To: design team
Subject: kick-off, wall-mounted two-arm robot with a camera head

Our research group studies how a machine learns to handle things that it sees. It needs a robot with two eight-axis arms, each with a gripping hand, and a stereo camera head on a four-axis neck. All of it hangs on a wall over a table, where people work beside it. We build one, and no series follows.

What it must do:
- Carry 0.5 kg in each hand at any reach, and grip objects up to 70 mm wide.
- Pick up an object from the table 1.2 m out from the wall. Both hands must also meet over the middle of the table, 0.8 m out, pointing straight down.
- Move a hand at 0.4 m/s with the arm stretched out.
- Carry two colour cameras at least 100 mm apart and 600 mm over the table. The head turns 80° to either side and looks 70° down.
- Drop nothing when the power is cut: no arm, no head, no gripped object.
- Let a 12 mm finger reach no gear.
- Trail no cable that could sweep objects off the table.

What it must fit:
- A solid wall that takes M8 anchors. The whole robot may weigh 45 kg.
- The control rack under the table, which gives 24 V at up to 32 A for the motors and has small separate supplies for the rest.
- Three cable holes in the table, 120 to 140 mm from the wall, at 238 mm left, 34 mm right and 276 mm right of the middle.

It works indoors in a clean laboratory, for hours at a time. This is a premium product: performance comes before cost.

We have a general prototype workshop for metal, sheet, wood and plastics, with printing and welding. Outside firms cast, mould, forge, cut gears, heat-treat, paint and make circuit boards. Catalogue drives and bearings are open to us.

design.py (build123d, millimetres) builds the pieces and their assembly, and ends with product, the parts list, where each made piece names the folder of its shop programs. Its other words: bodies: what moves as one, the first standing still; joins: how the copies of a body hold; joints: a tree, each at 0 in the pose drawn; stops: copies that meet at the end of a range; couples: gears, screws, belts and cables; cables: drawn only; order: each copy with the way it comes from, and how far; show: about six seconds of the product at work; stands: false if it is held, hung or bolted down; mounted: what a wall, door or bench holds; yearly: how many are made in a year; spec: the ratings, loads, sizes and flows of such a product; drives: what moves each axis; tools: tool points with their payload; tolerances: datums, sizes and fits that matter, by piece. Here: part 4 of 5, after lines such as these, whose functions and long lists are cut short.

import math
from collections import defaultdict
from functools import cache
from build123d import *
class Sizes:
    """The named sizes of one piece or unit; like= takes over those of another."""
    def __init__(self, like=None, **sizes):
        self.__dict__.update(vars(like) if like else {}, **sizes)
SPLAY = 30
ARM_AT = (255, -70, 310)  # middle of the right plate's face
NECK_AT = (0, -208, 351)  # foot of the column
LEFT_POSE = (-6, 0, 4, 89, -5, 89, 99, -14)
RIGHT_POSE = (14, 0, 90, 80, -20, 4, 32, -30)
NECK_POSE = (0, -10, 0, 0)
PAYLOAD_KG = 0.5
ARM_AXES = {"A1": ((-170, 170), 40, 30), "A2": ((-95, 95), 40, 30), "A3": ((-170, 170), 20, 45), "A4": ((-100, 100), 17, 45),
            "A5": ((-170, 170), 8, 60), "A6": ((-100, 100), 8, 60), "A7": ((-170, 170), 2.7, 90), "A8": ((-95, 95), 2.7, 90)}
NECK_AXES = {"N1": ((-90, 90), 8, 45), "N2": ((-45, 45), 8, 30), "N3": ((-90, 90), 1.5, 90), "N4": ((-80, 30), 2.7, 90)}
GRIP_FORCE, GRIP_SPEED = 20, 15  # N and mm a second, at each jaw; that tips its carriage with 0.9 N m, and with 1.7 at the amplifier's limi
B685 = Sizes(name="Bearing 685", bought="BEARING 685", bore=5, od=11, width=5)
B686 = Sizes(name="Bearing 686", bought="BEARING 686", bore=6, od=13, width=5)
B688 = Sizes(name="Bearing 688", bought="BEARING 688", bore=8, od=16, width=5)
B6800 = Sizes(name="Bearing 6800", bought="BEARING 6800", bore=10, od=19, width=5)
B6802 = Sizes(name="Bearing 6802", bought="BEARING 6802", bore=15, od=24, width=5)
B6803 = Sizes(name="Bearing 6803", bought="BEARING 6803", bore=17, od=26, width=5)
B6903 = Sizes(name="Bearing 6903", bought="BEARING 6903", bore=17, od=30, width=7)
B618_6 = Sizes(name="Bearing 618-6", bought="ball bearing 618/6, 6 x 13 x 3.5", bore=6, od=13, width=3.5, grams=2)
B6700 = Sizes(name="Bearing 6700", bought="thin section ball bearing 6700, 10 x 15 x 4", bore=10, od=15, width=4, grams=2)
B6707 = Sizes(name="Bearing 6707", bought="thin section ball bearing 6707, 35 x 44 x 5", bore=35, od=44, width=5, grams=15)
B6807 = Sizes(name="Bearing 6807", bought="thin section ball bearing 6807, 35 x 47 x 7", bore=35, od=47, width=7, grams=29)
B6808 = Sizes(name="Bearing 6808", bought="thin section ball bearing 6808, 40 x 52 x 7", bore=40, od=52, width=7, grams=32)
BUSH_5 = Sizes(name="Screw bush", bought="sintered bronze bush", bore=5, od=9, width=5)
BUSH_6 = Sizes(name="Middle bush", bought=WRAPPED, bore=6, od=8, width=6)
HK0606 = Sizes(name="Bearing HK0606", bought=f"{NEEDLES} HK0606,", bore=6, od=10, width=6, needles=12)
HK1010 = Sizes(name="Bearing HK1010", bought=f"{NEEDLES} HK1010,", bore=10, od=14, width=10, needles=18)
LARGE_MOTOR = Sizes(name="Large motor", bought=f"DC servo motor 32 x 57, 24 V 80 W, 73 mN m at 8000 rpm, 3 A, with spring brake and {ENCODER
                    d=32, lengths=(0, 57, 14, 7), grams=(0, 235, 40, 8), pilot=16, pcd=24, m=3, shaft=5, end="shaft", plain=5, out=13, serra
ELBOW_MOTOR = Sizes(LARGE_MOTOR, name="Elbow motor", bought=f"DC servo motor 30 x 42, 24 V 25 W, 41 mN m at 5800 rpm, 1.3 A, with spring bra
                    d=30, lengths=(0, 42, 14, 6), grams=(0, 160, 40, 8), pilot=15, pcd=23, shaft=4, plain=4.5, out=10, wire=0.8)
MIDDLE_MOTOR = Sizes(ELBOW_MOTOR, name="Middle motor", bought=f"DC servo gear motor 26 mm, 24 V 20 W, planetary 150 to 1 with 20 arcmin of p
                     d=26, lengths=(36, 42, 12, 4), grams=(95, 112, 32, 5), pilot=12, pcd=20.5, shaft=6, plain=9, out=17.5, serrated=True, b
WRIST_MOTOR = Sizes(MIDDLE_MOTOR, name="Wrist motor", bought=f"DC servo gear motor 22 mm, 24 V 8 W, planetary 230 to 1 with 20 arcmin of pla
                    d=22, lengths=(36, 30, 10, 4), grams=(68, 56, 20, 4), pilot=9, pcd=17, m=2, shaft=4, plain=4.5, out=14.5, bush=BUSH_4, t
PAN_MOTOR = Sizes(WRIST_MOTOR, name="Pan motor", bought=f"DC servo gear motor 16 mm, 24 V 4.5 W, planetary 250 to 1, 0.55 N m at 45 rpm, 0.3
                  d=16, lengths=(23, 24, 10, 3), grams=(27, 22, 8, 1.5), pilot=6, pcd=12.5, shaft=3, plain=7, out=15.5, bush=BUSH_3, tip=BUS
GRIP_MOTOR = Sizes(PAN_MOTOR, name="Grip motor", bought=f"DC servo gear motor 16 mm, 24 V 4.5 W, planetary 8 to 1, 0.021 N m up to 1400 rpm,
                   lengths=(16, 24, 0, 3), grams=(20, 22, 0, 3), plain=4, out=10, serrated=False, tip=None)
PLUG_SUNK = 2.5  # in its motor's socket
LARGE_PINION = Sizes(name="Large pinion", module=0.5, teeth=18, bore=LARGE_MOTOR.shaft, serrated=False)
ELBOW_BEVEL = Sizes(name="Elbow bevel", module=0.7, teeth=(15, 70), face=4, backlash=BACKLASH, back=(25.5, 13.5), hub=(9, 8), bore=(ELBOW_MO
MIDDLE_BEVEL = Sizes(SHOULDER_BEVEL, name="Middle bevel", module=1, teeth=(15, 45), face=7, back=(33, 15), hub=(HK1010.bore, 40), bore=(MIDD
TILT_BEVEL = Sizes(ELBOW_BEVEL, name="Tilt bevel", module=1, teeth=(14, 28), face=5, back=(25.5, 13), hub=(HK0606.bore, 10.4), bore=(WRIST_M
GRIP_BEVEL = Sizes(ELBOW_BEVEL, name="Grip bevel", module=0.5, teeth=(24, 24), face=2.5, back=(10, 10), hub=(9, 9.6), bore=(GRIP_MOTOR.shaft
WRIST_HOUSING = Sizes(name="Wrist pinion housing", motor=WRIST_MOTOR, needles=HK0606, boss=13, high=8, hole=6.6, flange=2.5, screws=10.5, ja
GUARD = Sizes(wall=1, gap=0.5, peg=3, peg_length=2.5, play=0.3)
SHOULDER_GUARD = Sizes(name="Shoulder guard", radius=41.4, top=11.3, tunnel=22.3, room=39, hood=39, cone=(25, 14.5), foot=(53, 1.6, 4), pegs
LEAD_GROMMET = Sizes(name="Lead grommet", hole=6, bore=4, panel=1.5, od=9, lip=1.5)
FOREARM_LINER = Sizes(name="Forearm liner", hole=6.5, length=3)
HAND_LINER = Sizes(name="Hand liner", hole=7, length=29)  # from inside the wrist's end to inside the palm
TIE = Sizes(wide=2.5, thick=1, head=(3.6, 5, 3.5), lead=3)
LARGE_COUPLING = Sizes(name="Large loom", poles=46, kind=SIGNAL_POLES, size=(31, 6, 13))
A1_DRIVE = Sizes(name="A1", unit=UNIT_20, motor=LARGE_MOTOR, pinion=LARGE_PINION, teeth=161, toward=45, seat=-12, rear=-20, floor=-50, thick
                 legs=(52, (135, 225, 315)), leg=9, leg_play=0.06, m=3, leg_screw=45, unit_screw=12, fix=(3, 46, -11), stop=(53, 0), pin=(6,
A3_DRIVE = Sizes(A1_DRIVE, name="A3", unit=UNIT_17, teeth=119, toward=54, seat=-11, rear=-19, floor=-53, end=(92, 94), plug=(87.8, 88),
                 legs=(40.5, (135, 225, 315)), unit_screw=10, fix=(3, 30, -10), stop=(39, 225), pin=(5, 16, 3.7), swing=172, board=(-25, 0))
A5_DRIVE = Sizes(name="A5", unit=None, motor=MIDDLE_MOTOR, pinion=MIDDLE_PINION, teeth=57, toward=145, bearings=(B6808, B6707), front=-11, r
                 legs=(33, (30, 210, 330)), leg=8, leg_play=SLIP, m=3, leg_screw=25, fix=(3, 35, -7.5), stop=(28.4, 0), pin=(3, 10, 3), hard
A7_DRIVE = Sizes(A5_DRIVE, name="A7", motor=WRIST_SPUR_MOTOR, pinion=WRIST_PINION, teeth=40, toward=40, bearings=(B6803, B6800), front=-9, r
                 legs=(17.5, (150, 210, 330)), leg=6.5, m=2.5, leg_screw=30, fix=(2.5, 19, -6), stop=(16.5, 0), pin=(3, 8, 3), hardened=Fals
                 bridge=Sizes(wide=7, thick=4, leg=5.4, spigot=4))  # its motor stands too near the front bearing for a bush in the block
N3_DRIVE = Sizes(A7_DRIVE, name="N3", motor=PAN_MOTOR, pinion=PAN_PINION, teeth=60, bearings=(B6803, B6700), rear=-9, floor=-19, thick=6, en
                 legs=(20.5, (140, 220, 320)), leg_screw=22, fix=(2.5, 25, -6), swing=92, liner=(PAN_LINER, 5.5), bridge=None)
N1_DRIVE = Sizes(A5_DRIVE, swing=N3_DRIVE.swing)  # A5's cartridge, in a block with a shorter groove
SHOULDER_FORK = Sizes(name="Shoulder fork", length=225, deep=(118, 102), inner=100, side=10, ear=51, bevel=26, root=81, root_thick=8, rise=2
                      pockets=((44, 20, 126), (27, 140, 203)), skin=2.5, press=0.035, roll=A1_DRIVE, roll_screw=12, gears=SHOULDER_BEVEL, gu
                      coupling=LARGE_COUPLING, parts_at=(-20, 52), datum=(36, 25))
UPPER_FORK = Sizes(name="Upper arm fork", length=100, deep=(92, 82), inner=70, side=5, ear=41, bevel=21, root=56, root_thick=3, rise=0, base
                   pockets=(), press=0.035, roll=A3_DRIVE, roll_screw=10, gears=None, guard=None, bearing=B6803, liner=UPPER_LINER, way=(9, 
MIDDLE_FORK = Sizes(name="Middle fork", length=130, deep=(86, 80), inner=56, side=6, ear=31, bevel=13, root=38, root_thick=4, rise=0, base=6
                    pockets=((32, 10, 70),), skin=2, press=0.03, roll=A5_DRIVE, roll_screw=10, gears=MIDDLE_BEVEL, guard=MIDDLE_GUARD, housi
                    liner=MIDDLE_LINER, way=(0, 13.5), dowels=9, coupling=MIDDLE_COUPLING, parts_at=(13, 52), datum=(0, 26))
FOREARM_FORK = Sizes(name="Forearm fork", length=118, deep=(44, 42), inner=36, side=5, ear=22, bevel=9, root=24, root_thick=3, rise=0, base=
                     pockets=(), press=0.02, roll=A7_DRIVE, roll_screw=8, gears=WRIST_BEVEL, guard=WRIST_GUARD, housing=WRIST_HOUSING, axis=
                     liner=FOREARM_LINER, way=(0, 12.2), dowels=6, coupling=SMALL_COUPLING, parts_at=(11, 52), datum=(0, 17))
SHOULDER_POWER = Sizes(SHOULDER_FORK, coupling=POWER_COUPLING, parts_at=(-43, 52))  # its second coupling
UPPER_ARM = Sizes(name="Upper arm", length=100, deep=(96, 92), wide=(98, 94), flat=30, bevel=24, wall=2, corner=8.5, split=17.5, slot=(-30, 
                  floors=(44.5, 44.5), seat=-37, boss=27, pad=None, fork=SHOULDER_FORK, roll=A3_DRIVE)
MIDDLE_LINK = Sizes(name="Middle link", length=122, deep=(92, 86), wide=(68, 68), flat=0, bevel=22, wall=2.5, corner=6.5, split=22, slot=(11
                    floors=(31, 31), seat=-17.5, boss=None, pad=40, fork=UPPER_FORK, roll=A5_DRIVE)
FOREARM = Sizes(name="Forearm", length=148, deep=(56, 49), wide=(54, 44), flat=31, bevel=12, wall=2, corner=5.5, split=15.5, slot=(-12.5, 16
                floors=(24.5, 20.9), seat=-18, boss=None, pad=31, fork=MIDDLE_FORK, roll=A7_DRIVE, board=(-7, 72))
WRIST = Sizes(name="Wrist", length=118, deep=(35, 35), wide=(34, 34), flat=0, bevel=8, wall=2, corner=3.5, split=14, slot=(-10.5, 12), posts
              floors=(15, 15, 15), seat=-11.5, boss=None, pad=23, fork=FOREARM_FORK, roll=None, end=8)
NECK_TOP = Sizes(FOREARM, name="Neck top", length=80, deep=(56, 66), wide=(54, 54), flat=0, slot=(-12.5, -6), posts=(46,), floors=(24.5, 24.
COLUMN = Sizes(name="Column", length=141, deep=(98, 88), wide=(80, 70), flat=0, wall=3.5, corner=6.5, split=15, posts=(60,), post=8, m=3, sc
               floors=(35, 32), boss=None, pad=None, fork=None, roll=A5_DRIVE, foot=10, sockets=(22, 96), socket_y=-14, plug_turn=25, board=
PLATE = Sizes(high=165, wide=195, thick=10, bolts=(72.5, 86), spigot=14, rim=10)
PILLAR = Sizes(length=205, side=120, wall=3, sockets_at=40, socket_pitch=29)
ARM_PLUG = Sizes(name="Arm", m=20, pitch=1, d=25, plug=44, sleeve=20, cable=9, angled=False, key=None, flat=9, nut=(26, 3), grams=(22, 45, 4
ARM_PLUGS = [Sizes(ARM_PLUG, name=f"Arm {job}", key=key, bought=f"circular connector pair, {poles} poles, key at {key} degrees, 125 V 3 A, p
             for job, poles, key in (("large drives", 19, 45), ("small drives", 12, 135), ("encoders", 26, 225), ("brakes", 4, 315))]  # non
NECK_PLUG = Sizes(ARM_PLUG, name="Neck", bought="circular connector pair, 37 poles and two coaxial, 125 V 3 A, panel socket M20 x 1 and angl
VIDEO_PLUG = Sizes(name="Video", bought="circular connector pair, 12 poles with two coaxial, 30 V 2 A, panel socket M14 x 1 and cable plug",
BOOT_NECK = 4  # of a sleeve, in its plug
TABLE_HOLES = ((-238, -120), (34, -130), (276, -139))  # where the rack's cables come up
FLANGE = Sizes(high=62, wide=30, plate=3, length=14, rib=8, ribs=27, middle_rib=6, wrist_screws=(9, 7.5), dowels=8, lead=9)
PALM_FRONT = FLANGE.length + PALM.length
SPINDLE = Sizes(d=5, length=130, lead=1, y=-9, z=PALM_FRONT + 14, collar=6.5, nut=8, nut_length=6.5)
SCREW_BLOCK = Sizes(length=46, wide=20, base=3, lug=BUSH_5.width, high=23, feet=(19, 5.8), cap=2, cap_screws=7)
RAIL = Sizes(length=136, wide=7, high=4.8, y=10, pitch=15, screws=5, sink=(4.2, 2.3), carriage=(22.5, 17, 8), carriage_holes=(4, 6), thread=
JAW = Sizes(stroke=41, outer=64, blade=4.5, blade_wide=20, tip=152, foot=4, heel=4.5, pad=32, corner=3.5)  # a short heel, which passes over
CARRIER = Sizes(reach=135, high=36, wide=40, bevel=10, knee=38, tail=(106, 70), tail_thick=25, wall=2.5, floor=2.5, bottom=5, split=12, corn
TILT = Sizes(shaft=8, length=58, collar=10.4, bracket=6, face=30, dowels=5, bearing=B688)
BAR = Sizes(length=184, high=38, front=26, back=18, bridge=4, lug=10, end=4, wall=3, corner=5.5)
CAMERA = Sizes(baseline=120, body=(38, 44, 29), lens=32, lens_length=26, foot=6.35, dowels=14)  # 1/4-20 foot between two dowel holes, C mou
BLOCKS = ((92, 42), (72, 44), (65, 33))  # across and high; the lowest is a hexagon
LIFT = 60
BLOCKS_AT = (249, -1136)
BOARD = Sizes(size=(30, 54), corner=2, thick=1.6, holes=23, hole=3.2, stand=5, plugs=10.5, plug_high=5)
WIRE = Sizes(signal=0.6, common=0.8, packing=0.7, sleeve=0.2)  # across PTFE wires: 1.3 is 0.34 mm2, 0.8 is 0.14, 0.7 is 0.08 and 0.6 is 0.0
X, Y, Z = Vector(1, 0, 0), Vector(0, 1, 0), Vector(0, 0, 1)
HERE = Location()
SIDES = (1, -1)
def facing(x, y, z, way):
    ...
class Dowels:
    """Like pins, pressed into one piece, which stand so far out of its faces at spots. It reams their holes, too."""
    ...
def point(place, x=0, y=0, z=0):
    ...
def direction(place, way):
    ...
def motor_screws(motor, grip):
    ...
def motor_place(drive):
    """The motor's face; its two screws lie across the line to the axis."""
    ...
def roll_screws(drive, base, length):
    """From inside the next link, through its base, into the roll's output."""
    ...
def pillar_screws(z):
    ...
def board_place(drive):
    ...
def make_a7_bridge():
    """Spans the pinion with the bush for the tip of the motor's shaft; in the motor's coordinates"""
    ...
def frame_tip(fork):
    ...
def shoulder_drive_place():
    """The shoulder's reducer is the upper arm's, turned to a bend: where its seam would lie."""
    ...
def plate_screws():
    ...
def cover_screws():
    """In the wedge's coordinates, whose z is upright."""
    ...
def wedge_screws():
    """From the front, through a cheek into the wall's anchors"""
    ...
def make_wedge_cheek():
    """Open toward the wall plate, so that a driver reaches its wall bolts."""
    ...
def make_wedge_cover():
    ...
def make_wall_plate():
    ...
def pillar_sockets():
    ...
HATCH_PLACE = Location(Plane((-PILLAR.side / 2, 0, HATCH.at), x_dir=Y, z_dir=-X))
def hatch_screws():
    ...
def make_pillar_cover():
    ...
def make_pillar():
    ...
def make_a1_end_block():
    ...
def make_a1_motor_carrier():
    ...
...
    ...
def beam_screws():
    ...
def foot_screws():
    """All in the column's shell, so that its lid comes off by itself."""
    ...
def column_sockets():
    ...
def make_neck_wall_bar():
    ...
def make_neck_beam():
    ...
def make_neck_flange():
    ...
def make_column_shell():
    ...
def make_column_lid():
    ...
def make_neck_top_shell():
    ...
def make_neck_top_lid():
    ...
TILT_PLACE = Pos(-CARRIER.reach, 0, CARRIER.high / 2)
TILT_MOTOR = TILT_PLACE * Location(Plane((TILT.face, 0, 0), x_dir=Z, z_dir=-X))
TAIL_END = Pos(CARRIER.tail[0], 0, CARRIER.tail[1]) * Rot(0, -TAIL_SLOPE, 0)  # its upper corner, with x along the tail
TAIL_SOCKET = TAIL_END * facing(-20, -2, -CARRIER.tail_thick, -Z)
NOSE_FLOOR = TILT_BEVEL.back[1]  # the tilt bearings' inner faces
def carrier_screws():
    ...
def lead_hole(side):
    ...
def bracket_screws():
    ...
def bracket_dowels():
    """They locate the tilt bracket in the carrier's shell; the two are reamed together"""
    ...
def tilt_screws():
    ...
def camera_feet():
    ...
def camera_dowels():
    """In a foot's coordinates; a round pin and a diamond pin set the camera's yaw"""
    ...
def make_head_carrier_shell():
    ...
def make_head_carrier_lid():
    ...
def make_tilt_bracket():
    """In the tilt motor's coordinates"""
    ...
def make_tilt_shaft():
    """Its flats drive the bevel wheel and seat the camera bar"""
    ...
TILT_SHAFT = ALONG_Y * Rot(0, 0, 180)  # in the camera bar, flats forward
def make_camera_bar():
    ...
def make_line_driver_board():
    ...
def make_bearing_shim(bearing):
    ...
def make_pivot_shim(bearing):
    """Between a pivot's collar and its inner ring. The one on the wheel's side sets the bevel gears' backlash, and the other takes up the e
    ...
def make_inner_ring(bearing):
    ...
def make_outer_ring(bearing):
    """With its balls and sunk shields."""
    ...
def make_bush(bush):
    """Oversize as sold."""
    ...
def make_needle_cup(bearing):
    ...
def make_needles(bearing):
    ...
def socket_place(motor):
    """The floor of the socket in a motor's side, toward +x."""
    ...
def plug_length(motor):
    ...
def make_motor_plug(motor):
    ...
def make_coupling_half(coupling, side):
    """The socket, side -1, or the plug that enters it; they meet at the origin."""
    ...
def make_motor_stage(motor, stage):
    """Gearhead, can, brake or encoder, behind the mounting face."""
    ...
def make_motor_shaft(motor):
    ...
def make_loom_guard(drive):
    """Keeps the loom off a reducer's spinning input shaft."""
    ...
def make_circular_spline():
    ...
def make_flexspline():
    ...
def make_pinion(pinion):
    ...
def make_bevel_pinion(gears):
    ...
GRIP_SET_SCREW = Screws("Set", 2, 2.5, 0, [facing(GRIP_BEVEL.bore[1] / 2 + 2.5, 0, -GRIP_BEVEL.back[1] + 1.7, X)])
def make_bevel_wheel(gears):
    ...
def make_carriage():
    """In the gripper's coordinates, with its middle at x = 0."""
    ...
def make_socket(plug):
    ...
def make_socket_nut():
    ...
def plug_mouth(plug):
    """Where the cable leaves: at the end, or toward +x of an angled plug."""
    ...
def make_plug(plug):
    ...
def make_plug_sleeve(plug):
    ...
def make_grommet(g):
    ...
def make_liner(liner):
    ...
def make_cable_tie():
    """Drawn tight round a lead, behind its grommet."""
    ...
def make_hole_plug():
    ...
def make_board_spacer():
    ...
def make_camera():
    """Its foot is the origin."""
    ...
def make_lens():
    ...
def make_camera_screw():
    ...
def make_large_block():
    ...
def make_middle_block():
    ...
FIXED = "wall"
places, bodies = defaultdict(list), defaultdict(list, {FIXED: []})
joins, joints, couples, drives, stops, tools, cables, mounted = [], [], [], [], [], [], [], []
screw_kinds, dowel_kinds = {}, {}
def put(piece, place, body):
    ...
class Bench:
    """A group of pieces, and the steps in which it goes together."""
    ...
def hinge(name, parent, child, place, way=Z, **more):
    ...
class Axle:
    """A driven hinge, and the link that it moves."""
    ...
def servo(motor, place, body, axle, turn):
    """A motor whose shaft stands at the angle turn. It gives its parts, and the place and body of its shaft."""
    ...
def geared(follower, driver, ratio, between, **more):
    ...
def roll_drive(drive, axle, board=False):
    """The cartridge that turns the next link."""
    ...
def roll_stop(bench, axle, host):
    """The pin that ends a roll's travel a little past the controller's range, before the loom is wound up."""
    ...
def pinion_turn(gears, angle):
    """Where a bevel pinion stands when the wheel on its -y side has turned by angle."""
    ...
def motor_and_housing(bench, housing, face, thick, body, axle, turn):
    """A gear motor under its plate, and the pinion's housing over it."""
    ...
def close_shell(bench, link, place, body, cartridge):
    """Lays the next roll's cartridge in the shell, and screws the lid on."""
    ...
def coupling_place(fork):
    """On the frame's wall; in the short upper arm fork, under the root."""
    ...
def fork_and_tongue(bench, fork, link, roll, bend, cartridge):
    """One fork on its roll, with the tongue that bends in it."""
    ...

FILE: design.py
def gripper(bench, name, place, body):
    mount = Bench(f"{name} wrist flange")
    flange = mount.add(put("Wrist flange", place, body))
    mount.pin(flange_dowels(), place, flange, body)
    bench.add(mount, place, Z, 30)
    bench.screw(wrist_screws(), place, body)
    bench.line(HAND_LINER, place * LINER_MOUTH, flange, body)
    hand, block, spin = Bench(f"{name} gripper"), Bench(f"{name} screw block"), f"{name} grip screw"
    grip = Sizes(name=f"{name} grip", rated=GRIP_FORCE, speed=GRIP_SPEED)
    hand.add(put("Palm", place, body))
    lugs, face = block.add(put("Screw block", place, body)), place * Pos(0, SPINDLE.y, PALM_FRONT)
    along = place * Location(Plane((0, SPINDLE.y, SPINDLE.z), x_dir=Z, z_dir=X))
    rotor = servo(GRIP_MOTOR, face, body, grip, 180 + 180 / GRIP_BEVEL.teeth[0])
    block.add(rotor.parts, face, -Z, 30)
    block.screw(motor_screws(GRIP_MOTOR, SCREW_BLOCK.base), face, body)
    pinion = block.add(put("Grip bevel pinion", rotor.place * Pos(0, 0, SPINDLE.z - PALM_FRONT), rotor.body), face, Z, 40)
    lug = lambda side: along * facing(0, 0, side * (GRIP_BEVEL.back[1] + SCREW_BLOCK.lug), Z * side)
    block.press(BUSH_5, lug(-1), lugs, body, 70)
    wheel = block.add(put("Grip bevel wheel", along, spin), face, Z, 30)
    screw = block.add(put("Twin screw", along, spin), along, Z, 90)
    block.press(BUSH_5, lug(1), lugs, body, 70)
    block.screw(GRIP_SET_SCREW, along, spin)
    block.add(put("Screw block cap", place, body), place, Z, 30)
    block.screw(cap_screws(), place, body)
    joins.append([pinion, rotor.shaft, "glue"])
    hand.add(block, place, Z, 60)
    hand.screw(screw_block_screws(), place, body)
    hinge(spin, body, spin, along)
    jaws = {1: grip.name, -1: f"{name} second jaw"}
    carriages = {side: put("Carriage", place * Pos(side * CARRIAGE_X, 0), jaw) for side, jaw in jaws.items()}
    hand.add([put("Rail", place, body), *carriages.values()], place, Z, 40)
    hand.screw(rail_screws(), place, body)
    ends = dict(zip(SIDES, hand.screw(stop_screws(), place, body)))
    nuts, pads = {}, {}
    for side, jaw in jaws.items():
        finger = Bench(f"{jaw} finger")
        blade = finger.add(put("Right jaw" if side > 0 else "Left jaw", place, jaw))
        nuts[side] = finger.add(put("Screw nut", along * Rot(90 - 90 * side, 0, 0) * Pos(0, 0, NUT_X), jaw), place, -X * side, 40)
        hand.add(finger, place, X * side, 40)
        hand.screw(jaw_screws(side), place, jaw)
        pads[side] = hand.add(put("Finger pad", place * Rot(0, 0, 90 - 90 * side), jaw), place, Z, 50)  # last, as it stands over two screws, which then take an angled key
        joins.extend([[nuts[side], blade, "glue"], [pads[side], blade, "glue"]])
        joints.append({"name": jaw, "type": "slide", "on": body, "moves": jaw, "at": point(place, side * CARRIAGE_X, RAIL.y, PALM_FRONT + 3.2), "axis": direction(place, -X * side), "range": [0, JAW.stroke]})
    stops.extend([{"joint": grip.name, "at": 0, "between": [carriages[1], ends[1]]}, {"joint": grip.name, "at": JAW.stroke, "between": list(pads.values())}])
    geared(spin, grip.name, 360 / SPINDLE.lead, [screw, nuts[1]], unit=True)
    geared(jaws[-1], spin, SPINDLE.lead / 360, [nuts[-1], screw], unit=True)
    geared(rotor.body, spin, -1, [pinion, wheel])
    bench.add(hand, place, Z, 20)
    screws = screw_kinds[palm_screws().name] = palm_screws()
    for spot in screws.spots:  # they come in from the side, past the wrist
        moves = ((-Z, screws.length + 5), (X * spot.position.X, 90))
        bench.steps.append({"put": [put(screws.name, place * spot, body)], "path": [[length * v for v in direction(place, way)] for way, length in moves]})
    bench.add(put("Palm lid", place, body), place, Y, 20)  # once the lead's contacts are clicked into the motor's plug
    bench.screw(palm_lid_screws(), place, body)
    tools.append({"on": flange, "at": point(place, 0, 0, JAW.tip - JAW.pad / 2), "payload_kg": PAYLOAD_KG})


def chain(limb, table, pose, links, place):
    """The axes of a limb from its base out: rolls and bends in turn."""
    axles, parent = [], FIXED
    for k, (axis, angle, (link, length)) in enumerate(zip(table, pose, links)):
        axles.append(Axle(f"{limb} {axis}".strip(), table[axis], angle, parent, f"{limb} {link}".strip(), place * Pos(0, 0, length), Y if k % 2 else Z))
        place, parent = axles[-1].moved, axles[-1].child
    return axles


ARM_LINKS = (SHOULDER_FORK, UPPER_ARM, UPPER_FORK, MIDDLE_LINK, MIDDLE_FORK, FOREARM, FOREARM_FORK, WRIST)

def arm(name, side, pose):
    place = Pos(side * ARM_AT[0], *ARM_AT[1:]) * Rot(0, 0, side * SPLAY) * Location(Plane((0, 0, 0), x_dir=Z, z_dir=-Y))
    axles = chain(name, ARM_AXES, pose, [(link.name.lower(), before.length) for before, link in zip((PILLAR, *ARM_LINKS), ARM_LINKS)], place)
    bench, wedge = Bench(f"{name} arm"), place * Location(Plane((0, 0, -PLATE.thick), x_dir=Y * side, z_dir=-X * side))
    bench.add(put("Wedge cover", wedge, FIXED))
    mounted.extend(bench.add([put("Wedge cheek", wedge * Pos(0, 0, k * PLATE.bolts[0]), FIXED) for k in SIDES], wedge, -X, 30))
    bench.screw(cover_screws(), wedge, FIXED)
    for k in SIDES:
        mounted.extend(bench.screw(wedge_screws(), wedge * Pos(0, 0, k * PLATE.bolts[0]), FIXED))
    bench.add(put("Wall plate", place, FIXED), place, Z, 30)
    bench.screw(plate_screws(), place, FIXED)
    bench.add(put("Pillar", place, FIXED), place, Z, 30)
    bench.screw(pillar_screws(PLATE.spigot / 2), place, FIXED)
    for plug, spot in zip(ARM_PLUGS, pillar_sockets()):
        bench.connector(plug, place * spot, FIXED)
        nut = put("Arm socket nut", place * spot * Pos(0, 0, -PILLAR.wall - ARM_PLUG.nut[1]), FIXED)
        bench.steps.append({"put": [nut], "path": [[length * v for v in direction(place, way)] for way, length in ((X, 20), (Z, PILLAR.length))]})
    bench.add(roll_drive(A1_DRIVE, axles[0], True), place, Z, 150)
    bench.screw(pillar_screws(PILLAR.length + A1_DRIVE.fix[2]), place, FIXED)
    bench.add(put("Pillar cover", place * HATCH_PLACE, FIXED), place * HATCH_PLACE, Z, 20)
    bench.screw(hatch_screws(), place * HATCH_PLACE, FIXED)
    for k in range(0, 8, 2):
        link = ARM_LINKS[k + 1]
        fork_and_tongue(bench, ARM_LINKS[k], link, axles[k], axles[k + 1], link.roll and roll_drive(link.roll, axles[k + 2]))
    gripper(bench, name, axles[-1].moved * HAND_PLACE, axles[-1].child)
    return Sizes(bench=bench, place=place, axles=axles)


def head(bench, pan, tilt):
    place, body, at = pan.moved, pan.child, tilt.moved
    half = Bench("head carrier")
    housing = half.add(put("Head carrier shell", place, body))
    roll_stop(half, pan, housing)
    bearing_place = lambda side: tilt.place * facing(0, side * NOSE_FLOOR, 0, Y * side)
    half.bearing(TILT.bearing, bearing_place(-1), housing, body, tilt.child, -Z)
    half.connector(VIDEO_PLUG, place * TAIL_SOCKET, body)
    half.grommet(LEAD_GROMMET, place * lead_hole(-1), housing, body)
    bench.add(half, place, Z, 30)
    bench.screw(roll_screws(N3_DRIVE, CARRIER.bottom, FOREARM_FORK.roll_screw), place, body)
    joins.append([bench.add(put("Hole plug", place * Pos(0, 0, CARRIER.high), body), place, Z, 20), housing, "snap"])
    spindle = Bench("tilt shaft")
    shaft = spindle.add(put("Tilt shaft", at * TILT_SHAFT, tilt.child))
    wheel = spindle.add(put("Tilt bevel wheel", at * TILT_SHAFT, tilt.child), at, -Y, 40)
    bench.add(spindle, at, Y, 60)
    drive, face = Bench("N4 drive"), place * TILT_MOTOR
    drive.pin(bracket_dowels(), place, drive.add(put("Tilt bracket", face, body)), body)
    rotor = motor_and_housing(drive, WRIST_HOUSING, face, TILT.bracket, body, tilt, pinion_turn(TILT_BEVEL, tilt.angle))
    pinion = drive.add(put("Tilt bevel pinion", rotor.place * Pos(0, 0, TILT.face), rotor.body), face, Z, 30)
    bench.add(drive, place, Y, 50)
    geared(rotor.body, tilt.name, -TILT_BEVEL.teeth[1] / TILT_BEVEL.teeth[0], [pinion, wheel])
    cover = Bench("head carrier lid")
    lid = cover.add(put("Head carrier lid", place, body))
    cover.bearing(TILT.bearing, bearing_place(1), lid, body, tilt.child, -Z)
    cover.grommet(LEAD_GROMMET, place * lead_hole(1), lid, body)
    bench.add(cover, place, Y, 40)
    bench.screw(carrier_screws(), place, body)
    bench.screw(bracket_screws(), place, body)
    joins.extend([[pinion, rotor.shaft, "glue"], [wheel, shaft, "glue"]])
    eyes = Bench("camera bar")
    bar = eyes.add(put("Camera bar", at, tilt.child))
    for foot in camera_feet():
        stand = at * Pos(foot.position + Z * BAR.wall)
        lens = stand * facing(-CAMERA.body[0] / 2, 0, CAMERA.body[2] / 2, -X)
        eyes.add([put("Camera", stand, tilt.child), put("Lens", lens, tilt.child)], at, -X, 60)
        pins = camera_dowels()
        eyes.pin(Dowels(pins.d, pins.length, pins.out, pins.spots[:1]), at * foot, bar, tilt.child)
        diamond = put("Diamond pin", at * foot * pins.spots[1] * Pos(0, 0, -pins.length), tilt.child)
        joins.append([eyes.add(diamond, at * foot, Z, pins.length + 20), bar, "press"])
        eyes.add(put("Camera screw", at * foot, tilt.child), at * foot, Z, 30)
    bench.add(eyes, at, -X, 60)
    bench.screw(tilt_screws(), at, tilt.child)


def neck():
    place = Pos(*NECK_AT) * Rot(0, 0, 90)
    axles = chain("", NECK_AXES, NECK_POSE[:3], [("neck fork", COLUMN.length), ("neck top", MIDDLE_FORK.length), ("head carrier", NECK_TOP.length)], place)
    axles.append(Axle("N4", NECK_AXES["N4"], NECK_POSE[3], axles[2].child, "camera bar", axles[2].moved * TILT_PLACE, Y))
    bench, column = Bench("neck"), Bench("column")
    mounted.append(bench.add(put("Neck wall bar", place, FIXED)))
    bench.add(put("Neck beam", place, FIXED), place, -X, 30)
    bench.screw(bar_screws(), place, FIXED)
    mounted.extend(bench.screw(wall_screws(), place, FIXED))
    column.add(put("Column shell", place, FIXED))
    column.board(place * COLUMN_BOARD, FIXED)
    for spot, plug in zip(column_sockets(), (NECK_PLUG, VIDEO_PLUG)):
        column.connector(plug, place * spot, FIXED)
    close_shell(column, COLUMN, place, FIXED, roll_drive(N1_DRIVE, axles[0]))
    column.add(put("Neck flange", place, FIXED), place, -Z, 30)
    column.screw(foot_screws(), place, FIXED)
    bench.add(column, place, Z, 30)
    bench.screw(beam_screws(), place, FIXED)
    fork_and_tongue(bench, MIDDLE_FORK, NECK_TOP, axles[0], axles[1], roll_drive(N3_DRIVE, axles[2]))
    head(bench, axles[2], axles[3])
    return Sizes(bench=bench, place=place, axles=axles)


left, right, middle = arm("left", -1, LEFT_POSE), arm("right", 1, RIGHT_POSE), neck()
robot = Bench("robot")
for limb in (middle, left, right):
    robot.add(limb.bench, HERE, -Y if limb is middle else Vector(limb.place.position.X, -400, 0), 300)
stack = [put(f"{size} block", Pos(*BLOCKS_AT, sum(high for _, high in BLOCKS[:k])) * Rot(0, 0, 15), body) for k, (size, body) in enumerate((("Large", FIXED), ("Middle", FIXED), ("Small", "top block")))]
for copy in stack:
    robot.add(copy, HERE, Z, 40)
mounted.append(stack[0])  # it only stands on the table
joins.append([stack[1], stack[0], "rests"])
joints.append({"name": "top block", "type": "slide", "on": FIXED, "moves": "top block", "at": point(places["Small block"][0]), "axis": [0, 0, 1], "range": [0, LIFT], "loose": True})


# ---------------------------------------------------------------- Cables
# The loom is of single PTFE wires in a braided sleeve. Each length is drawn through its bores with bare crimped contacts, which are then clicked into their housings.
# It is tied at its branchings and couplings, lies loose for 75 mm or more through each roll, and crosses each hinge at its centre, but A4 in a free bow; it is drawn taut and without these ties

LOOM, LEADS, OUTSIDE = "dark grey plastic", "red plastic", "black rubber"
IN_TIE = -LEAD_GROMMET.panel - LEAD_GROMMET.lip - TIE.wide / 2
round_motor = (0, 10, -7, Z), (0, 12.9, 10, (0, 0.22, 1))  # from a gear shaft's bore, past the next motor


def across(*wires):
    return round(math.sqrt(sum(d * d for d in wires) / WIRE.packing) + 2 * WIRE.sleeve, 1)


def lead(motor):
    """Two wires for the motor, two for its brake, and five for its encoder: 5 V, ground, battery, clock and data."""
    return across(*[motor.wire] * 2, *[WIRE.signal] * (7 if motor.lengths[2] else 5))


def line(ports):
    """From a board to the rack: 9 V, ground, battery and the clock pair, and a data pair for each encoder."""
    return [WIRE.signal] * (5 + 2 * ports if ports else 0)


def trunk(motors, encoders=0, ports=0):
    """The wires of the motors beyond, the brakes' common pair and earth, the encoders on their way to a board, and the line of the boards beyond."""
    return across(*[motor.wire for motor in motors] * 2, *[WIRE.common] * 3, *[WIRE.signal] * 5 * encoders, *line(ports))


def cable(d, finish, *legs):
    """A leg is a body, its place, and points (x, y, z) or (x, y, z, way) in that place. Without a way, the cable points from the point before to the next."""
    rows = [(body, place, Vector(point(place, *row[:3])), row[3:]) for body, place, *leg in legs for row in leg]
    near = lambda k: (rows[min(k + 1, len(rows) - 1)][2] - rows[k][2]).normalized() + (rows[k][2] - rows[k - 1][2]).normalized()
    cables.append({"d": d, "finish": finish, "through": [[body, list(at), direction(place, Vector(way[0])) if way else direction(HERE, near(k))] for k, (body, place, at, way) in enumerate(rows)]})


def tail(motor, face, way):
    """Where a lead that heads along way meets the plug in its motor's side."""
    way, out = Vector(way).normalized(), plug_length(motor) - PLUG_SUNK
    middle, halves = face * socket_place(motor) * Pos(0, 0, PLUG_SUNK + out / 2), (motor.plug[0] / 2, motor.plug[1] / 2, out / 2)
    reach = min(half / max(abs(way.dot(Vector(direction(middle, axis)))), 0.001) for half, axis in zip(halves, (X, Y, Z)))
    return (*(middle.position - way * reach), way)


def roll_tail(drive, z, way, y=0):
    return tail(drive.motor, Pos(0, y, z) * motor_place(drive), way)


def fork_tail(fork, way):
    return tail(fork.housing.motor, Pos(0, fork.axis, frame_tip(fork)), way)


def coupled(fork, side):
    """The back of a coupling's socket, side -1, or of its plug."""
    return (*point(coupling_place(fork), 0, 0, side * fork.coupling.size[2] / 2), direction(coupling_place(fork), Z))


def board_plug(place, side, way):
    """Side 1 takes the encoders, side -1 the line to the rack; way 1 leaves the board."""
    return (*point(place, side * BOARD.plugs, 0, BOARD.thick + BOARD.plug_high), direction(place, Z * way))


def plug_end(plug, place, body, out):
    """A cable from inside a plug to the end of its sleeve, or the other way."""
    way = Z if out else -Z
    return (body, place * plug_mouth(plug), *[(0, 0, -BOOT_NECK, way), (0, 0, plug.sleeve, way)][::1 if out else -1])


def over_guard(fork):
    """From a fork's coupling through its root, and along the guard's channel."""
    guard = fork.guard
    return coupled(fork, 1), (*fork.way, frame_tip(fork) - 2, Z), (0, fork.axis + guard.tunnel + GUARD.wall + guard.channel, fork.length - guard.room, (0, -0.1, 1))


def middle_fork_cables(fork, d, link, branching):
    """The motor's lead branches off inside the fork, so that one bundle alone crosses the roll; then the trunk goes on into the tongue."""
    cable(lead(MIDDLE_MOTOR), LEADS, (*fork, (*coupled(MIDDLE_FORK, -1)[:3], -Z), fork_tail(MIDDLE_FORK, (-0.9, -0.3, -0.6))))
    cable(d, LOOM, (*fork, *over_guard(MIDDLE_FORK)), (*link, branching))


def arm_cables(limb, hole):
    base = (FIXED, limb.place)
    shoulder, upper, upper_fork, mid, mid_fork, fore, fore_fork, wrist = [(axle.child, axle.moved) for axle in limb.axles]
    hand = (wrist[0], wrist[1] * HAND_PLACE)
    pins = [(9 - PILLAR.side / 2, spot.position.Y, PILLAR.sockets_at) for spot in pillar_sockets()]
    for k, spot in enumerate(pillar_sockets()):
        x = (k - 1.5) * -PILLAR.socket_pitch
        cable(ARM_PLUG.cable, OUTSIDE, plug_end(ARM_PLUG, limb.place * spot, FIXED, True), (FIXED, Pos(*hole), (x / 3, 0, 5, (-x / 200, 0, -1))))
    a2 = shoulder_drive_place().position
    first_board, second_board = Pos(0, 0, PILLAR.length) * board_place(A1_DRIVE), shoulder_drive_place() * board_place(A3_DRIVE)
    motors = [LARGE_MOTOR] * 3 + [ELBOW_MOTOR] + [MIDDLE_MOTOR] * 2 + [WRIST_MOTOR] * 2 + [GRIP_MOTOR]
    # the trunk, from one branching or coupling to the next
    in_pillar, in_shoulder, behind_a2, in_upper = (0, 0, 100), (0, 0, 20), (0, a2.Y, 96, Z), (0, 0, 30)
    in_middle, in_forearm = (-3, 24.1, 32), ((-4, 9.5, 32), (-5, 4, 70))
    cable(trunk(motors[1:], 0, 8), LOOM, (*base, (*in_pillar, Z), (0, 0, 195, Z)), (*shoulder, (*in_shoulder, Z)))  # A1: 40 wires, 6.1 across, in a bore of 14
    for parting, d in ((SHOULDER_FORK, trunk(motors[3:], 3, 4)), (SHOULDER_POWER, across(*[LARGE_MOTOR.wire] * 2))):  # 43 wires, and the two of A3's motor
        cable(d, LOOM, (*shoulder, (*in_shoulder, Z), coupled(parting, -1)))
        cable(d, LOOM, (*shoulder, coupled(parting, 1), behind_a2))
    cable(trunk(motors[2:], 3, 4), LOOM, (*shoulder, behind_a2, (0, a2.Y, SHOULDER_FORK.length - SHOULDER_GUARD.cone[0], Z)), (*upper, (*in_upper, Z)))  # A2: 45 wires, 6 in 10
    to_coupling = (0, 0, 10, Z), (-11, -7, 30, (-0.7, -0.1, 0.4)), (-28, 2, 38, (-0.6, 0.9, 0.1)), (-29, 24, 34, (0.6, 1, -0.6)), (-17, 32, 29, (0.8, 0.1, -0.3))
    slack_loop = (-17, -31, 35, (-0.9, 0.2, -0.2)), (-31, -17, 28, (-0.2, 0.9, -0.3)), (-5, 16, 23, (0.9, 0.1, 0.3))  # under the root; it feeds the elbow through the liner
    cable(trunk(motors[3:], 2, 4), LOOM, (*upper, (*in_upper, Z), (0, 0, 62, Z)), (*upper_fork, *to_coupling, coupled(UPPER_FORK, -1)))  # A3: 38 wires, 5.3 in 12
    cable(trunk(motors[3:], 2, 4), LOOM, (*upper_fork, coupled(UPPER_FORK, 1), *slack_loop, (*UPPER_FORK.way, frame_tip(UPPER_FORK) + UPPER_FORK.root_thick / 2, Z), (15, 20, 74, (-0.2, 0.1, 1))), (*mid, (*in_middle, (-0.35, 0.15, 1))))  # A4: 5.3 in 8
    cable(trunk(motors[5:], 0, 4), LOOM, (*mid, (*in_middle, (-0.35, 0.15, 1)), (-4, 23, 60, Z), (-4, 10, 94, (0.1, -0.2, 1))), (*mid_fork, *round_motor, coupled(MIDDLE_FORK, -1)))  # A5: 24 wires, 4.3 in a gap of 7
    middle_fork_cables(mid_fork, trunk(motors[6:], 1, 4), fore, (*in_forearm[0], (-0.1, -0.1, 1)))  # A6: 27 wires, 4.4 in 7
    cable(trunk(motors[6:], 3), LOOM, (*fore, (*in_forearm[0], (-0.1, -0.1, 1)), (*in_forearm[1], Z)))
    cable(trunk(motors[7:], 2), LOOM, (*fore, (*in_forearm[1], Z), (-1, -1, 100, Z), (0, 0, 120, Z)), (*fore_fork, (0, 0, 0, Z)))  # A7: 17 wires, 3.7 in 5
    to_hand = across(*[GRIP_MOTOR.wire] * 2, WIRE.common, *[WIRE.signal] * 5)  # earth goes to the motor's case, and so to the hand
    cable(to_hand, LOOM, (*fore_fork, (0, 0, 0, Z), (0, 5.5, 8.2, (0, 1, 0.7)), (0, 12.6, 20, (0, 0.1, 1)), coupled(FOREARM_FORK, -1)))
    cable(to_hand, LOOM, (*fore_fork, *over_guard(FOREARM_FORK)), (*wrist, (0, 7.5, 20, (0, -0.2, 1)), (0, -1, 52, Z), (0, -FLANGE.lead, WRIST.length - WRIST.end, Z)),
          (*hand, (*point(LINER_MOUTH), Z), (17, -5, 30, (0.2, -0.7, 0.7)), tail(GRIP_MOTOR, Pos(0, SPINDLE.y, PALM_FRONT), (-1, -0.2, 0.1))))  # A8: 8 wires, 2.6 in 4.5
    # all four sockets feed the trunk, and each board has one lead for its line and one for its encoders
    sizes = [across(*[motor.wire for motor in group] * 2) for group in (motors[:4], motors[4:])] + [across(*line(len(motors))), across(*[WIRE.common] * 3)]
    for d, pin in zip(sizes, pins):
        cable(d, LOOM, (*base, (*pin, X), (-14, 0.6 * pin[1], 62), (*in_pillar, Z)))
    for side, d in ((-1, across(*line(1))), (1, across(*[WIRE.signal] * 5))):
        cable(d, LOOM, (*base, (*in_pillar, (-1, 0, 0.6)), board_plug(first_board, side, -1)))
    for side, d in ((-1, across(*line(4))), (1, across(*[WIRE.signal] * 20))):
        cable(d, LOOM, (*shoulder, (*in_shoulder, (-0.8, 0, 1)), (-25 + side * BOARD.plugs, -14, 52, Z), board_plug(second_board, side, -1)))
        cable(d, LOOM, (*fore, (*in_forearm[0], (-0.3, -0.1, 1)), (-13, 5, 58, Z), (*board_plug(FOREARM_BOARD, side, -1)[:3], ((side + 1) / 2, -1, 0.2))))
    # motor leads
    cable(lead(LARGE_MOTOR), LEADS, (*base, (*in_pillar, (0.2, 0.8, -0.6)), roll_tail(A1_DRIVE, PILLAR.length, (1, 1, -0.3))))
    cable(lead(LARGE_MOTOR), LEADS, (*shoulder, (*in_shoulder, (0.1, 1, 0.4)), roll_tail(A3_DRIVE, a2.Z, (0.6, 0.8, 0), a2.Y)))
    cable(lead(LARGE_MOTOR), LEADS, (*upper, (*in_upper, -Z), (-3, 10, 6, (-0.1, 0.7, -1)), (-3, 23, -18, (0.1, 0.3, -1)), roll_tail(A3_DRIVE, UPPER_ARM.length, (0.6, 0.8, -0.4))))
    cable(lead(ELBOW_MOTOR), LEADS, (*mid, (*in_middle, (0.3, 0.1, 1)), (15, 26.5, 70, (0.5, 0, 1)), tail(ELBOW_MOTOR, ELBOW_PLACE * elbow_motor_place(), (0, -1, 0.2))))
    cable(lead(MIDDLE_MOTOR), LEADS, (*mid, (*in_middle, -Z), (-6, 15, -2, (-0.3, -0.3, -1)), (-21, 9, -14, -X), roll_tail(A5_DRIVE, MIDDLE_LINK.length, Z)))
    cable(lead(WRIST_MOTOR), LEADS, (*fore, (*in_forearm[1], (0, 0.5, -1)), (-6, 14, 46, (0, 0.1, -1)), roll_tail(A7_DRIVE, FOREARM.length, (1, 0.2, -0.6))))
    cable(lead(WRIST_MOTOR), LEADS, (*fore_fork, (0, 0, 0, Z), fork_tail(FOREARM_FORK, (0.7, -0.15, 0.9))))


def neck_cables(limb, hole):
    base = (FIXED, limb.place)
    fork, top, carrier, bar = [(axle.child, axle.moved) for axle in limb.axles]
    main, video = [limb.place * spot for spot in column_sockets()]
    pins = [point(spot, 0, 0, -9) for spot in column_sockets()]
    cable(NECK_PLUG.cable, OUTSIDE, plug_end(NECK_PLUG, main, FIXED, True), (FIXED, HERE, (76, -122, 290, -Z), (*hole, 8, (-0.15, 0, -1))))
    cable(VIDEO_PLUG.cable, OUTSIDE, plug_end(VIDEO_PLUG, carrier[1] * TAIL_SOCKET, carrier[0], True), (FIXED, HERE, (146, -166, 566, -Z)),
          plug_end(VIDEO_PLUG, video, FIXED, False))  # 450 mm free, where the neck's range asks for 410; its middle hangs free
    cable(4, LOOM, (*base, (*pins[1], -X), (14, -16, 62, -Z), (*pins[0], X)))
    # the trunk
    motors, in_column, in_top = (MIDDLE_MOTOR, PAN_MOTOR, WRIST_MOTOR), (6, -4, 58), (-2, 9, 29)
    cable(trunk(motors, 0, 0), LOOM, (*base, (*pins[0], -X), (*in_column, Z)))
    cable(trunk(motors, 3), LOOM, (*base, (*in_column, Z), (0, 6, 105, (0, 0.2, 1))), (*fork, *round_motor, coupled(MIDDLE_FORK, -1)))
    middle_fork_cables(fork, trunk(motors[1:], 2), top, (*in_top, (0, -0.4, 1)))
    cable(trunk(motors[2:], 1), LOOM, (*top, (*in_top, (0, -0.4, 1)), (0, 0, 48, Z)), (*carrier, (0, 0, CARRIER.bottom + 1, Z), tail(WRIST_MOTOR, TILT_MOTOR, (-1, 0, 0.2))))
    # board and motors
    cable(across(*line(4)), LOOM, (*base, (*pins[0], -X), (10, -8, 22, -X), board_plug(COLUMN_BOARD, -1, -1)))
    cable(across(*[WIRE.signal] * 20), LOOM, (*base, board_plug(COLUMN_BOARD, 1, 1), (*in_column, (0.6, 0, 1))))
    cable(lead(MIDDLE_MOTOR), LEADS, (*base, (*in_column, -Z), (2, 0, 26, (-0.3, 0.1, -1)), (-18, 4, 14, -X), roll_tail(A5_DRIVE, COLUMN.length, Z)))
    cable(lead(PAN_MOTOR), LEADS, (*top, (*in_top, (0, 0.4, -1)), (-2, 15, 8, -Z), roll_tail(N3_DRIVE, NECK_TOP.length, (1, 0.3, -0.4))))
    # cameras
    for side, foot in zip(SIDES, camera_feet()):
        back = foot.position + Vector(CAMERA.body[0] / 2, 0, BAR.wall + CAMERA.body[2] / 2)
        tied = (*point(lead_hole(side), 0, 0, IN_TIE), Y * side)
        cable(3, LOOM, (*carrier, (*point(TAIL_SOCKET, 0, side * 2, -9), direction(TAIL_END, Z - X)), (*point(TAIL_END, -34, side * 4, -6), direction(TAIL_END, -X)), (40, side * 6, 24), (-20, side * 12, 22, -X),
                        (-46, side * 10, 28.5), (-75, side * 1.7, 31.2, -X), tied))
        cable(3, OUTSIDE, (*carrier, tied, (*point(lead_hole(side), 0, 0, 2), Y * side), (-78, side * 50, 26, Y * side)), (*bar, (*back, -X)))


arm_cables(left, TABLE_HOLES[0])
neck_cables(middle, TABLE_HOLES[1])
arm_cables(right, TABLE_HOLES[2])


if __name__ == "__main__":
    assembly = Compound(children=[
        *[at * make_wedge_cover() for at in places["Wedge cover"]],  # Wedge cover
        *[at * make_wedge_cheek() for at in places["Wedge cheek"]],  # Wedge cheek
        *[at * make_wall_plate() for at in places["Wall plate"]],  # Wall plate
        *[at * make_pillar() for at in places["Pillar"]],  # Pillar
        *[at * make_a1_end_block() for at in places["A1 end block"]],  # A1 end block
        *[at * make_a1_input_wheel() for at in places["A1 input wheel"]],  # A1 input wheel
        *[at * make_a1_motor_carrier() for at in places["A1 motor carrier"]],  # A1 motor carrier
        *[at * make_line_driver_board() for at in places["Line driver board"]],  # Line driver board
        *[at * make_pillar_cover() for at in places["Pillar cover"]],  # Pillar cover
        *[at * make_a3_end_block() for at in places["A3 end block"]],  # A3 end block
        *[at * make_stop_dog() for at in places["Stop dog"]],  # Stop dog
        *[at * make_a3_input_wheel() for at in places["A3 input wheel"]],  # A3 input wheel
        *[at * make_a3_motor_carrier() for at in places["A3 motor carrier"]],  # A3 motor carrier
        *[at * make_shoulder_fork_frame() for at in places["Shoulder fork frame"]],  # Shoulder fork frame
        *[at * make_upper_arm_shell() for at in places["Upper arm shell"]],  # Upper arm shell
        *[at * make_shoulder_fork_root() for at in places["Shoulder fork root"]],  # Shoulder fork root
        *[at * make_pinion_flange() for at in places["Pinion flange"]],  # Pinion flange
        *[at * make_shoulder_wheel_ring() for at in places["Shoulder wheel ring"]],  # Shoulder wheel ring
        *[at * make_shoulder_guard() for at in places["Shoulder guard"]],  # Shoulder guard
        *[at * make_upper_arm_lid() for at in places["Upper arm lid"]],  # Upper arm lid
        *[at * make_shoulder_fork_side() for at in places["Shoulder fork side"]],  # Shoulder fork side
        *[at * make_shoulder_fork_lid_pivot() for at in places["Shoulder fork lid pivot"]],  # Shoulder fork lid pivot
        *[at * make_shoulder_fork_pivot() for at in places["Shoulder fork pivot"]],  # Shoulder fork pivot
        *[at * make_a5_end_block() for at in places["A5 end block"]],  # A5 end block
        *[at * make_a5_gear_shaft() for at in places["A5 gear shaft"]],  # A5 gear shaft
        *[at * make_a5_motor_carrier() for at in places["A5 motor carrier"]],  # A5 motor carrier
        *[at * make_upper_arm_fork_frame() for at in places["Upper arm fork frame"]],  # Upper arm fork frame
        *[at * make_middle_link_shell() for at in places["Middle link shell"]],  # Middle link shell
        *[at * make_upper_arm_fork_root() for at in places["Upper arm fork root"]],  # Upper arm fork root
        *[at * make_elbow_hub() for at in places["Elbow hub"]],  # Elbow hub
        *[at * make_elbow_bearing_ring() for at in places["Elbow bearing ring"]],  # Elbow bearing ring
        *[at * make_elbow_cover() for at in places["Elbow cover"]],  # Elbow cover
        *[at * make_elbow_input_shaft() for at in places["Elbow input shaft"]],  # Elbow input shaft
        *[at * make_elbow_guard() for at in places["Elbow guard"]],  # Elbow guard
        *[at * make_middle_link_lid() for at in places["Middle link lid"]],  # Middle link lid
        *[at * make_upper_arm_fork_side() for at in places["Upper arm fork side"]],  # Upper arm fork side
        *[at * make_upper_arm_fork_pivot() for at in places["Upper arm fork pivot"]],  # Upper arm fork pivot
        *[at * make_upper_arm_fork_driven_side() for at in places["Upper arm fork driven side"]],  # Upper arm fork driven side
        *[at * make_a7_end_block() for at in places["A7 end block"]],  # A7 end block
        *[at * make_a7_gear_shaft() for at in places["A7 gear shaft"]],  # A7 gear shaft
        *[at * make_a7_motor_carrier() for at in places["A7 motor carrier"]],  # A7 motor carrier
        *[at * make_a7_bridge() for at in places["A7 bridge"]],  # A7 bridge
        *[at * make_middle_fork_frame() for at in places["Middle fork frame"]],  # Middle fork frame
        *[at * make_forearm_shell() for at in places["Forearm shell"]],  # Forearm shell
        *[at * make_middle_fork_root() for at in places["Middle fork root"]],  # Middle fork root
        *[at * make_middle_pinion_housing() for at in places["Middle pinion housing"]],  # Middle pinion housing
        *[at * make_middle_wheel_ring() for at in places["Middle wheel ring"]],  # Middle wheel ring
        *[at * make_middle_guard() for at in places["Middle guard"]],  # Middle guard
        *[at * make_forearm_lid() for at in places["Forearm lid"]],  # Forearm lid
        *[at * make_middle_fork_side() for at in places["Middle fork side"]],  # Middle fork side
        *[at * make_middle_fork_pivot() for at in places["Middle fork pivot"]],  # Middle fork pivot
        *[at * make_forearm_fork_frame() for at in places["Forearm fork frame"]],  # Forearm fork frame
        *[at * make_wrist_shell() for at in places["Wrist shell"]],  # Wrist shell

        *[at * make_forearm_fork_root() for at in places["Forearm fork root"]],  # Forearm fork root
        *[at * make_wrist_pinion_housing() for at in places["Wrist pinion housing"]],  # Wrist pinion housing
        *[at * make_wrist_wheel_ring() for at in places["Wrist wheel ring"]],  # Wrist wheel ring
        *[at * make_wrist_guard() for at in places["Wrist guard"]],  # Wrist guard
        *[at * make_wrist_lid() for at in places["Wrist lid"]],  # Wrist lid
        *[at * make_forearm_fork_side() for at in places["Forearm fork side"]],  # Forearm fork side
        *[at * make_forearm_fork_pivot() for at in places["Forearm fork pivot"]],  # Forearm fork pivot
        *[at * make_wrist_flange() for at in places["Wrist flange"]],  # Wrist flange
        *[at * make_palm() for at in places["Palm"]],  # Palm
        *[at * make_screw_block() for at in places["Screw block"]],  # Screw block
        *[at * make_screw_block_cap() for at in places["Screw block cap"]],  # Screw block cap
        *[at * make_right_jaw() for at in places["Right jaw"]],  # Right jaw
        *[at * make_finger_pad() for at in places["Finger pad"]],  # Finger pad
        *[at * make_left_jaw() for at in places["Left jaw"]],  # Left jaw
        *[at * make_palm_lid() for at in places["Palm lid"]],  # Palm lid
        *[at * make_neck_wall_bar() for at in places["Neck wall bar"]],  # Neck wall bar
        *[at * make_neck_beam() for at in places["Neck beam"]],  # Neck beam
        *[at * make_column_shell() for at in places["Column shell"]],  # Column shell
        *[at * make_n1_end_block() for at in places["N1 end block"]],  # N1 end block
        *[at * make_column_lid() for at in places["Column lid"]],  # Column lid
        *[at * make_neck_flange() for at in places["Neck flange"]],  # Neck flange
        *[at * make_n3_end_block() for at in places["N3 end block"]],  # N3 end block
        *[at * make_n3_gear_shaft() for at in places["N3 gear shaft"]],  # N3 gear shaft
        *[at * make_n3_motor_carrier() for at in places["N3 motor carrier"]],  # N3 motor carrier
        *[at * make_neck_top_shell() for at in places["Neck top shell"]],  # Neck top shell
        *[at * make_neck_top_lid() for at in places["Neck top lid"]],  # Neck top lid
        *[at * make_head_carrier_shell() for at in places["Head carrier shell"]],  # Head carrier shell
        *[at * make_tilt_shaft() for at in places["Tilt shaft"]],  # Tilt shaft
        *[at * make_tilt_bracket() for at in places["Tilt bracket"]],  # Tilt bracket
        *[at * make_head_carrier_lid() for at in places["Head carrier lid"]],  # Head carrier lid
        *[at * make_camera_bar() for at in places["Camera bar"]],  # Camera bar
        *[at * make_loom_guard(A1_DRIVE) for at in places["A1 loom guard"]],  # A1 loom guard
        *[at * make_loom_guard(A3_DRIVE) for at in places["A3 loom guard"]],  # A3 loom guard
        *[at * make_plug(ARM_PLUGS[3]) for at in places["Arm brakes plug"]],  # Arm brakes plug
        *[at * make_socket(ARM_PLUGS[3]) for at in places["Arm brakes socket"]],  # Arm brakes socket
        *[at * make_plug(ARM_PLUGS[2]) for at in places["Arm encoders plug"]],  # Arm encoders plug
        *[at * make_socket(ARM_PLUGS[2]) for at in places["Arm encoders socket"]],  # Arm encoders socket
        *[at * make_plug(ARM_PLUGS[0]) for at in places["Arm large drives plug"]],  # Arm large drives plug
        *[at * make_socket(ARM_PLUGS[0]) for at in places["Arm large drives socket"]],  # Arm large drives socket
        *[at * make_plug_sleeve(ARM_PLUG) for at in places["Arm plug sleeve"]],  # Arm plug sleeve
        *[at * make_plug(ARM_PLUGS[1]) for at in places["Arm small drives plug"]],  # Arm small drives plug
        *[at * make_socket(ARM_PLUGS[1]) for at in places["Arm small drives socket"]],  # Arm small drives socket
        *[at * make_socket_nut() for at in places["Arm socket nut"]],  # Arm socket nut
        *[at * make_inner_ring(B618_6) for at in places["Bearing 618-6 inner ring"]],  # Bearing 618-6 inner ring
        *[at * make_outer_ring(B618_6) for at in places["Bearing 618-6 outer ring"]],  # Bearing 618-6 outer ring
        *[at * make_pivot_shim(B618_6) for at in places["Bearing 618-6 pivot shim"]],  # Bearing 618-6 pivot shim
        *[at * make_inner_ring(B6700) for at in places["Bearing 6700 inner ring"]],  # Bearing 6700 inner ring
        *[at * make_outer_ring(B6700) for at in places["Bearing 6700 outer ring"]],  # Bearing 6700 outer ring
        *[at * make_bearing_shim(B6700) for at in places["Bearing 6700 shim"]],  # Bearing 6700 shim
        *[at * make_inner_ring(B6707) for at in places["Bearing 6707 inner ring"]],  # Bearing 6707 inner ring
        *[at * make_outer_ring(B6707) for at in places["Bearing 6707 outer ring"]],  # Bearing 6707 outer ring
        *[at * make_bearing_shim(B6707) for at in places["Bearing 6707 shim"]],  # Bearing 6707 shim
        *[at * make_inner_ring(B6800) for at in places["Bearing 6800 inner ring"]],  # Bearing 6800 inner ring
        *[at * make_outer_ring(B6800) for at in places["Bearing 6800 outer ring"]],  # Bearing 6800 outer ring
        *[at * make_bearing_shim(B6800) for at in places["Bearing 6800 shim"]],  # Bearing 6800 shim
        *[at * make_inner_ring(B6802) for at in places["Bearing 6802 inner ring"]],  # Bearing 6802 inner ring
        *[at * make_outer_ring(B6802) for at in places["Bearing 6802 outer ring"]],  # Bearing 6802 outer ring
        *[at * make_pivot_shim(B6802) for at in places["Bearing 6802 pivot shim"]],  # Bearing 6802 pivot shim
        *[at * make_inner_ring(B6803) for at in places["Bearing 6803 inner ring"]],  # Bearing 6803 inner ring
        *[at * make_outer_ring(B6803) for at in places["Bearing 6803 outer ring"]],  # Bearing 6803 outer ring
        *[at * make_pivot_shim(B6803) for at in places["Bearing 6803 pivot shim"]],  # Bearing 6803 pivot shim
        *[at * make_inner_ring(B6807) for at in places["Bearing 6807 inner ring"]],  # Bearing 6807 inner ring
        *[at * make_outer_ring(B6807) for at in places["Bearing 6807 outer ring"]],  # Bearing 6807 outer ring
        *[at * make_inner_ring(B6808) for at in places["Bearing 6808 inner ring"]],  # Bearing 6808 inner ring
        *[at * make_outer_ring(B6808) for at in places["Bearing 6808 outer ring"]],  # Bearing 6808 outer ring
        *[at * make_inner_ring(B685) for at in places["Bearing 685 inner ring"]],  # Bearing 685 inner ring
        *[at * make_outer_ring(B685) for at in places["Bearing 685 outer ring"]],  # Bearing 685 outer ring
        *[at * make_inner_ring(B686) for at in places["Bearing 686 inner ring"]],  # Bearing 686 inner ring
        *[at * make_outer_ring(B686) for at in places["Bearing 686 outer ring"]],  # Bearing 686 outer ring
        *[at * make_inner_ring(B688) for at in places["Bearing 688 inner ring"]],  # Bearing 688 inner ring
        *[at * make_outer_ring(B688) for at in places["Bearing 688 outer ring"]],  # Bearing 688 outer ring
        *[at * make_inner_ring(B6903) for at in places["Bearing 6903 inner ring"]],  # Bearing 6903 inner ring
        *[at * make_outer_ring(B6903) for at in places["Bearing 6903 outer ring"]],  # Bearing 6903 outer ring
        *[at * make_pivot_shim(B6903) for at in places["Bearing 6903 pivot shim"]],  # Bearing 6903 pivot shim
        *[at * make_needle_cup(HK0606) for at in places["Bearing HK0606 cup"]],  # Bearing HK0606 cup
        *[at * make_needles(HK0606) for at in places["Bearing HK0606 needles"]],  # Bearing HK0606 needles
        *[at * make_needle_cup(HK1010) for at in places["Bearing HK1010 cup"]],  # Bearing HK1010 cup
        *[at * make_needles(HK1010) for at in places["Bearing HK1010 needles"]],  # Bearing HK1010 needles
        *[at * make_board_spacer() for at in places["Board spacer"]],  # Board spacer
        *[at * make_cable_tie() for at in places["Cable tie"]],  # Cable tie
        *[at * make_camera() for at in places["Camera"]],  # Camera
        *[at * make_camera_screw() for at in places["Camera screw"]],  # Camera screw
        *[at * make_carriage() for at in places["Carriage"]],  # Carriage
        *[at * make_circular_spline() for at in places["Circular spline"]],  # Circular spline
        *[at * make_bevel_pinion(ELBOW_BEVEL) for at in places["Elbow bevel pinion"]],  # Elbow bevel pinion
        *[at * make_bevel_wheel(ELBOW_BEVEL) for at in places["Elbow bevel wheel"]],  # Elbow bevel wheel
        *[at * make_motor_stage(ELBOW_MOTOR, 2) for at in places["Elbow motor brake"]],  # Elbow motor brake
        *[at * make_motor_stage(ELBOW_MOTOR, 1) for at in places["Elbow motor can"]],  # Elbow motor can
        *[at * make_motor_stage(ELBOW_MOTOR, 3) for at in places["Elbow motor encoder"]],  # Elbow motor encoder
        *[at * make_motor_plug(ELBOW_MOTOR) for at in places["Elbow motor plug"]],  # Elbow motor plug
        *[at * make_motor_shaft(ELBOW_MOTOR) for at in places["Elbow motor shaft"]],  # Elbow motor shaft
        *[at * make_flexspline() for at in places["Flexspline"]],  # Flexspline
        *[at * make_liner(FOREARM_LINER) for at in places["Forearm liner"]],  # Forearm liner
        *[at * make_bevel_pinion(GRIP_BEVEL) for at in places["Grip bevel pinion"]],  # Grip bevel pinion
        *[at * make_bevel_wheel(GRIP_BEVEL) for at in places["Grip bevel wheel"]],  # Grip bevel wheel
        *[at * make_motor_stage(GRIP_MOTOR, 1) for at in places["Grip motor can"]],  # Grip motor can
        *[at * make_motor_stage(GRIP_MOTOR, 3) for at in places["Grip motor encoder"]],  # Grip motor encoder
        *[at * make_motor_stage(GRIP_MOTOR, 0) for at in places["Grip motor gearhead"]],  # Grip motor gearhead
        *[at * make_motor_plug(GRIP_MOTOR) for at in places["Grip motor plug"]],  # Grip motor plug
        *[at * make_motor_shaft(GRIP_MOTOR) for at in places["Grip motor shaft"]],  # Grip motor shaft
        *[at * make_liner(HAND_LINER) for at in places["Hand liner"]],  # Hand liner
        *[at * make_hole_plug() for at in places["Hole plug"]],  # Hole plug
        *[at * make_large_block() for at in places["Large block"]],  # Large block
        *[at * make_coupling_half(LARGE_COUPLING, 1) for at in places["Large loom plug"]],  # Large loom plug
        *[at * make_coupling_half(LARGE_COUPLING, -1) for at in places["Large loom socket"]],  # Large loom socket
        *[at * make_motor_stage(LARGE_MOTOR, 2) for at in places["Large motor brake"]],  # Large motor brake
        *[at * make_motor_stage(LARGE_MOTOR, 1) for at in places["Large motor can"]],  # Large motor can
        *[at * make_motor_stage(LARGE_MOTOR, 3) for at in places["Large motor encoder"]],  # Large motor encoder
        *[at * make_motor_plug(LARGE_MOTOR) for at in places["Large motor plug"]],  # Large motor plug
        *[at * make_motor_shaft(LARGE_MOTOR) for at in places["Large motor shaft"]],  # Large motor shaft
        *[at * make_pinion(LARGE_PINION) for at in places["Large pinion"]],  # Large pinion
        *[at * make_grommet(LEAD_GROMMET) for at in places["Lead grommet"]],  # Lead grommet
        *[at * make_lens() for at in places["Lens"]],  # Lens
        *[at * make_bevel_pinion(MIDDLE_BEVEL) for at in places["Middle bevel pinion"]],  # Middle bevel pinion
        *[at * make_bevel_wheel(MIDDLE_BEVEL) for at in places["Middle bevel wheel"]],  # Middle bevel wheel
        *[at * make_middle_block() for at in places["Middle block"]],  # Middle block
        *[at * make_bush(BUSH_6) for at in places["Middle bush"]],  # Middle bush
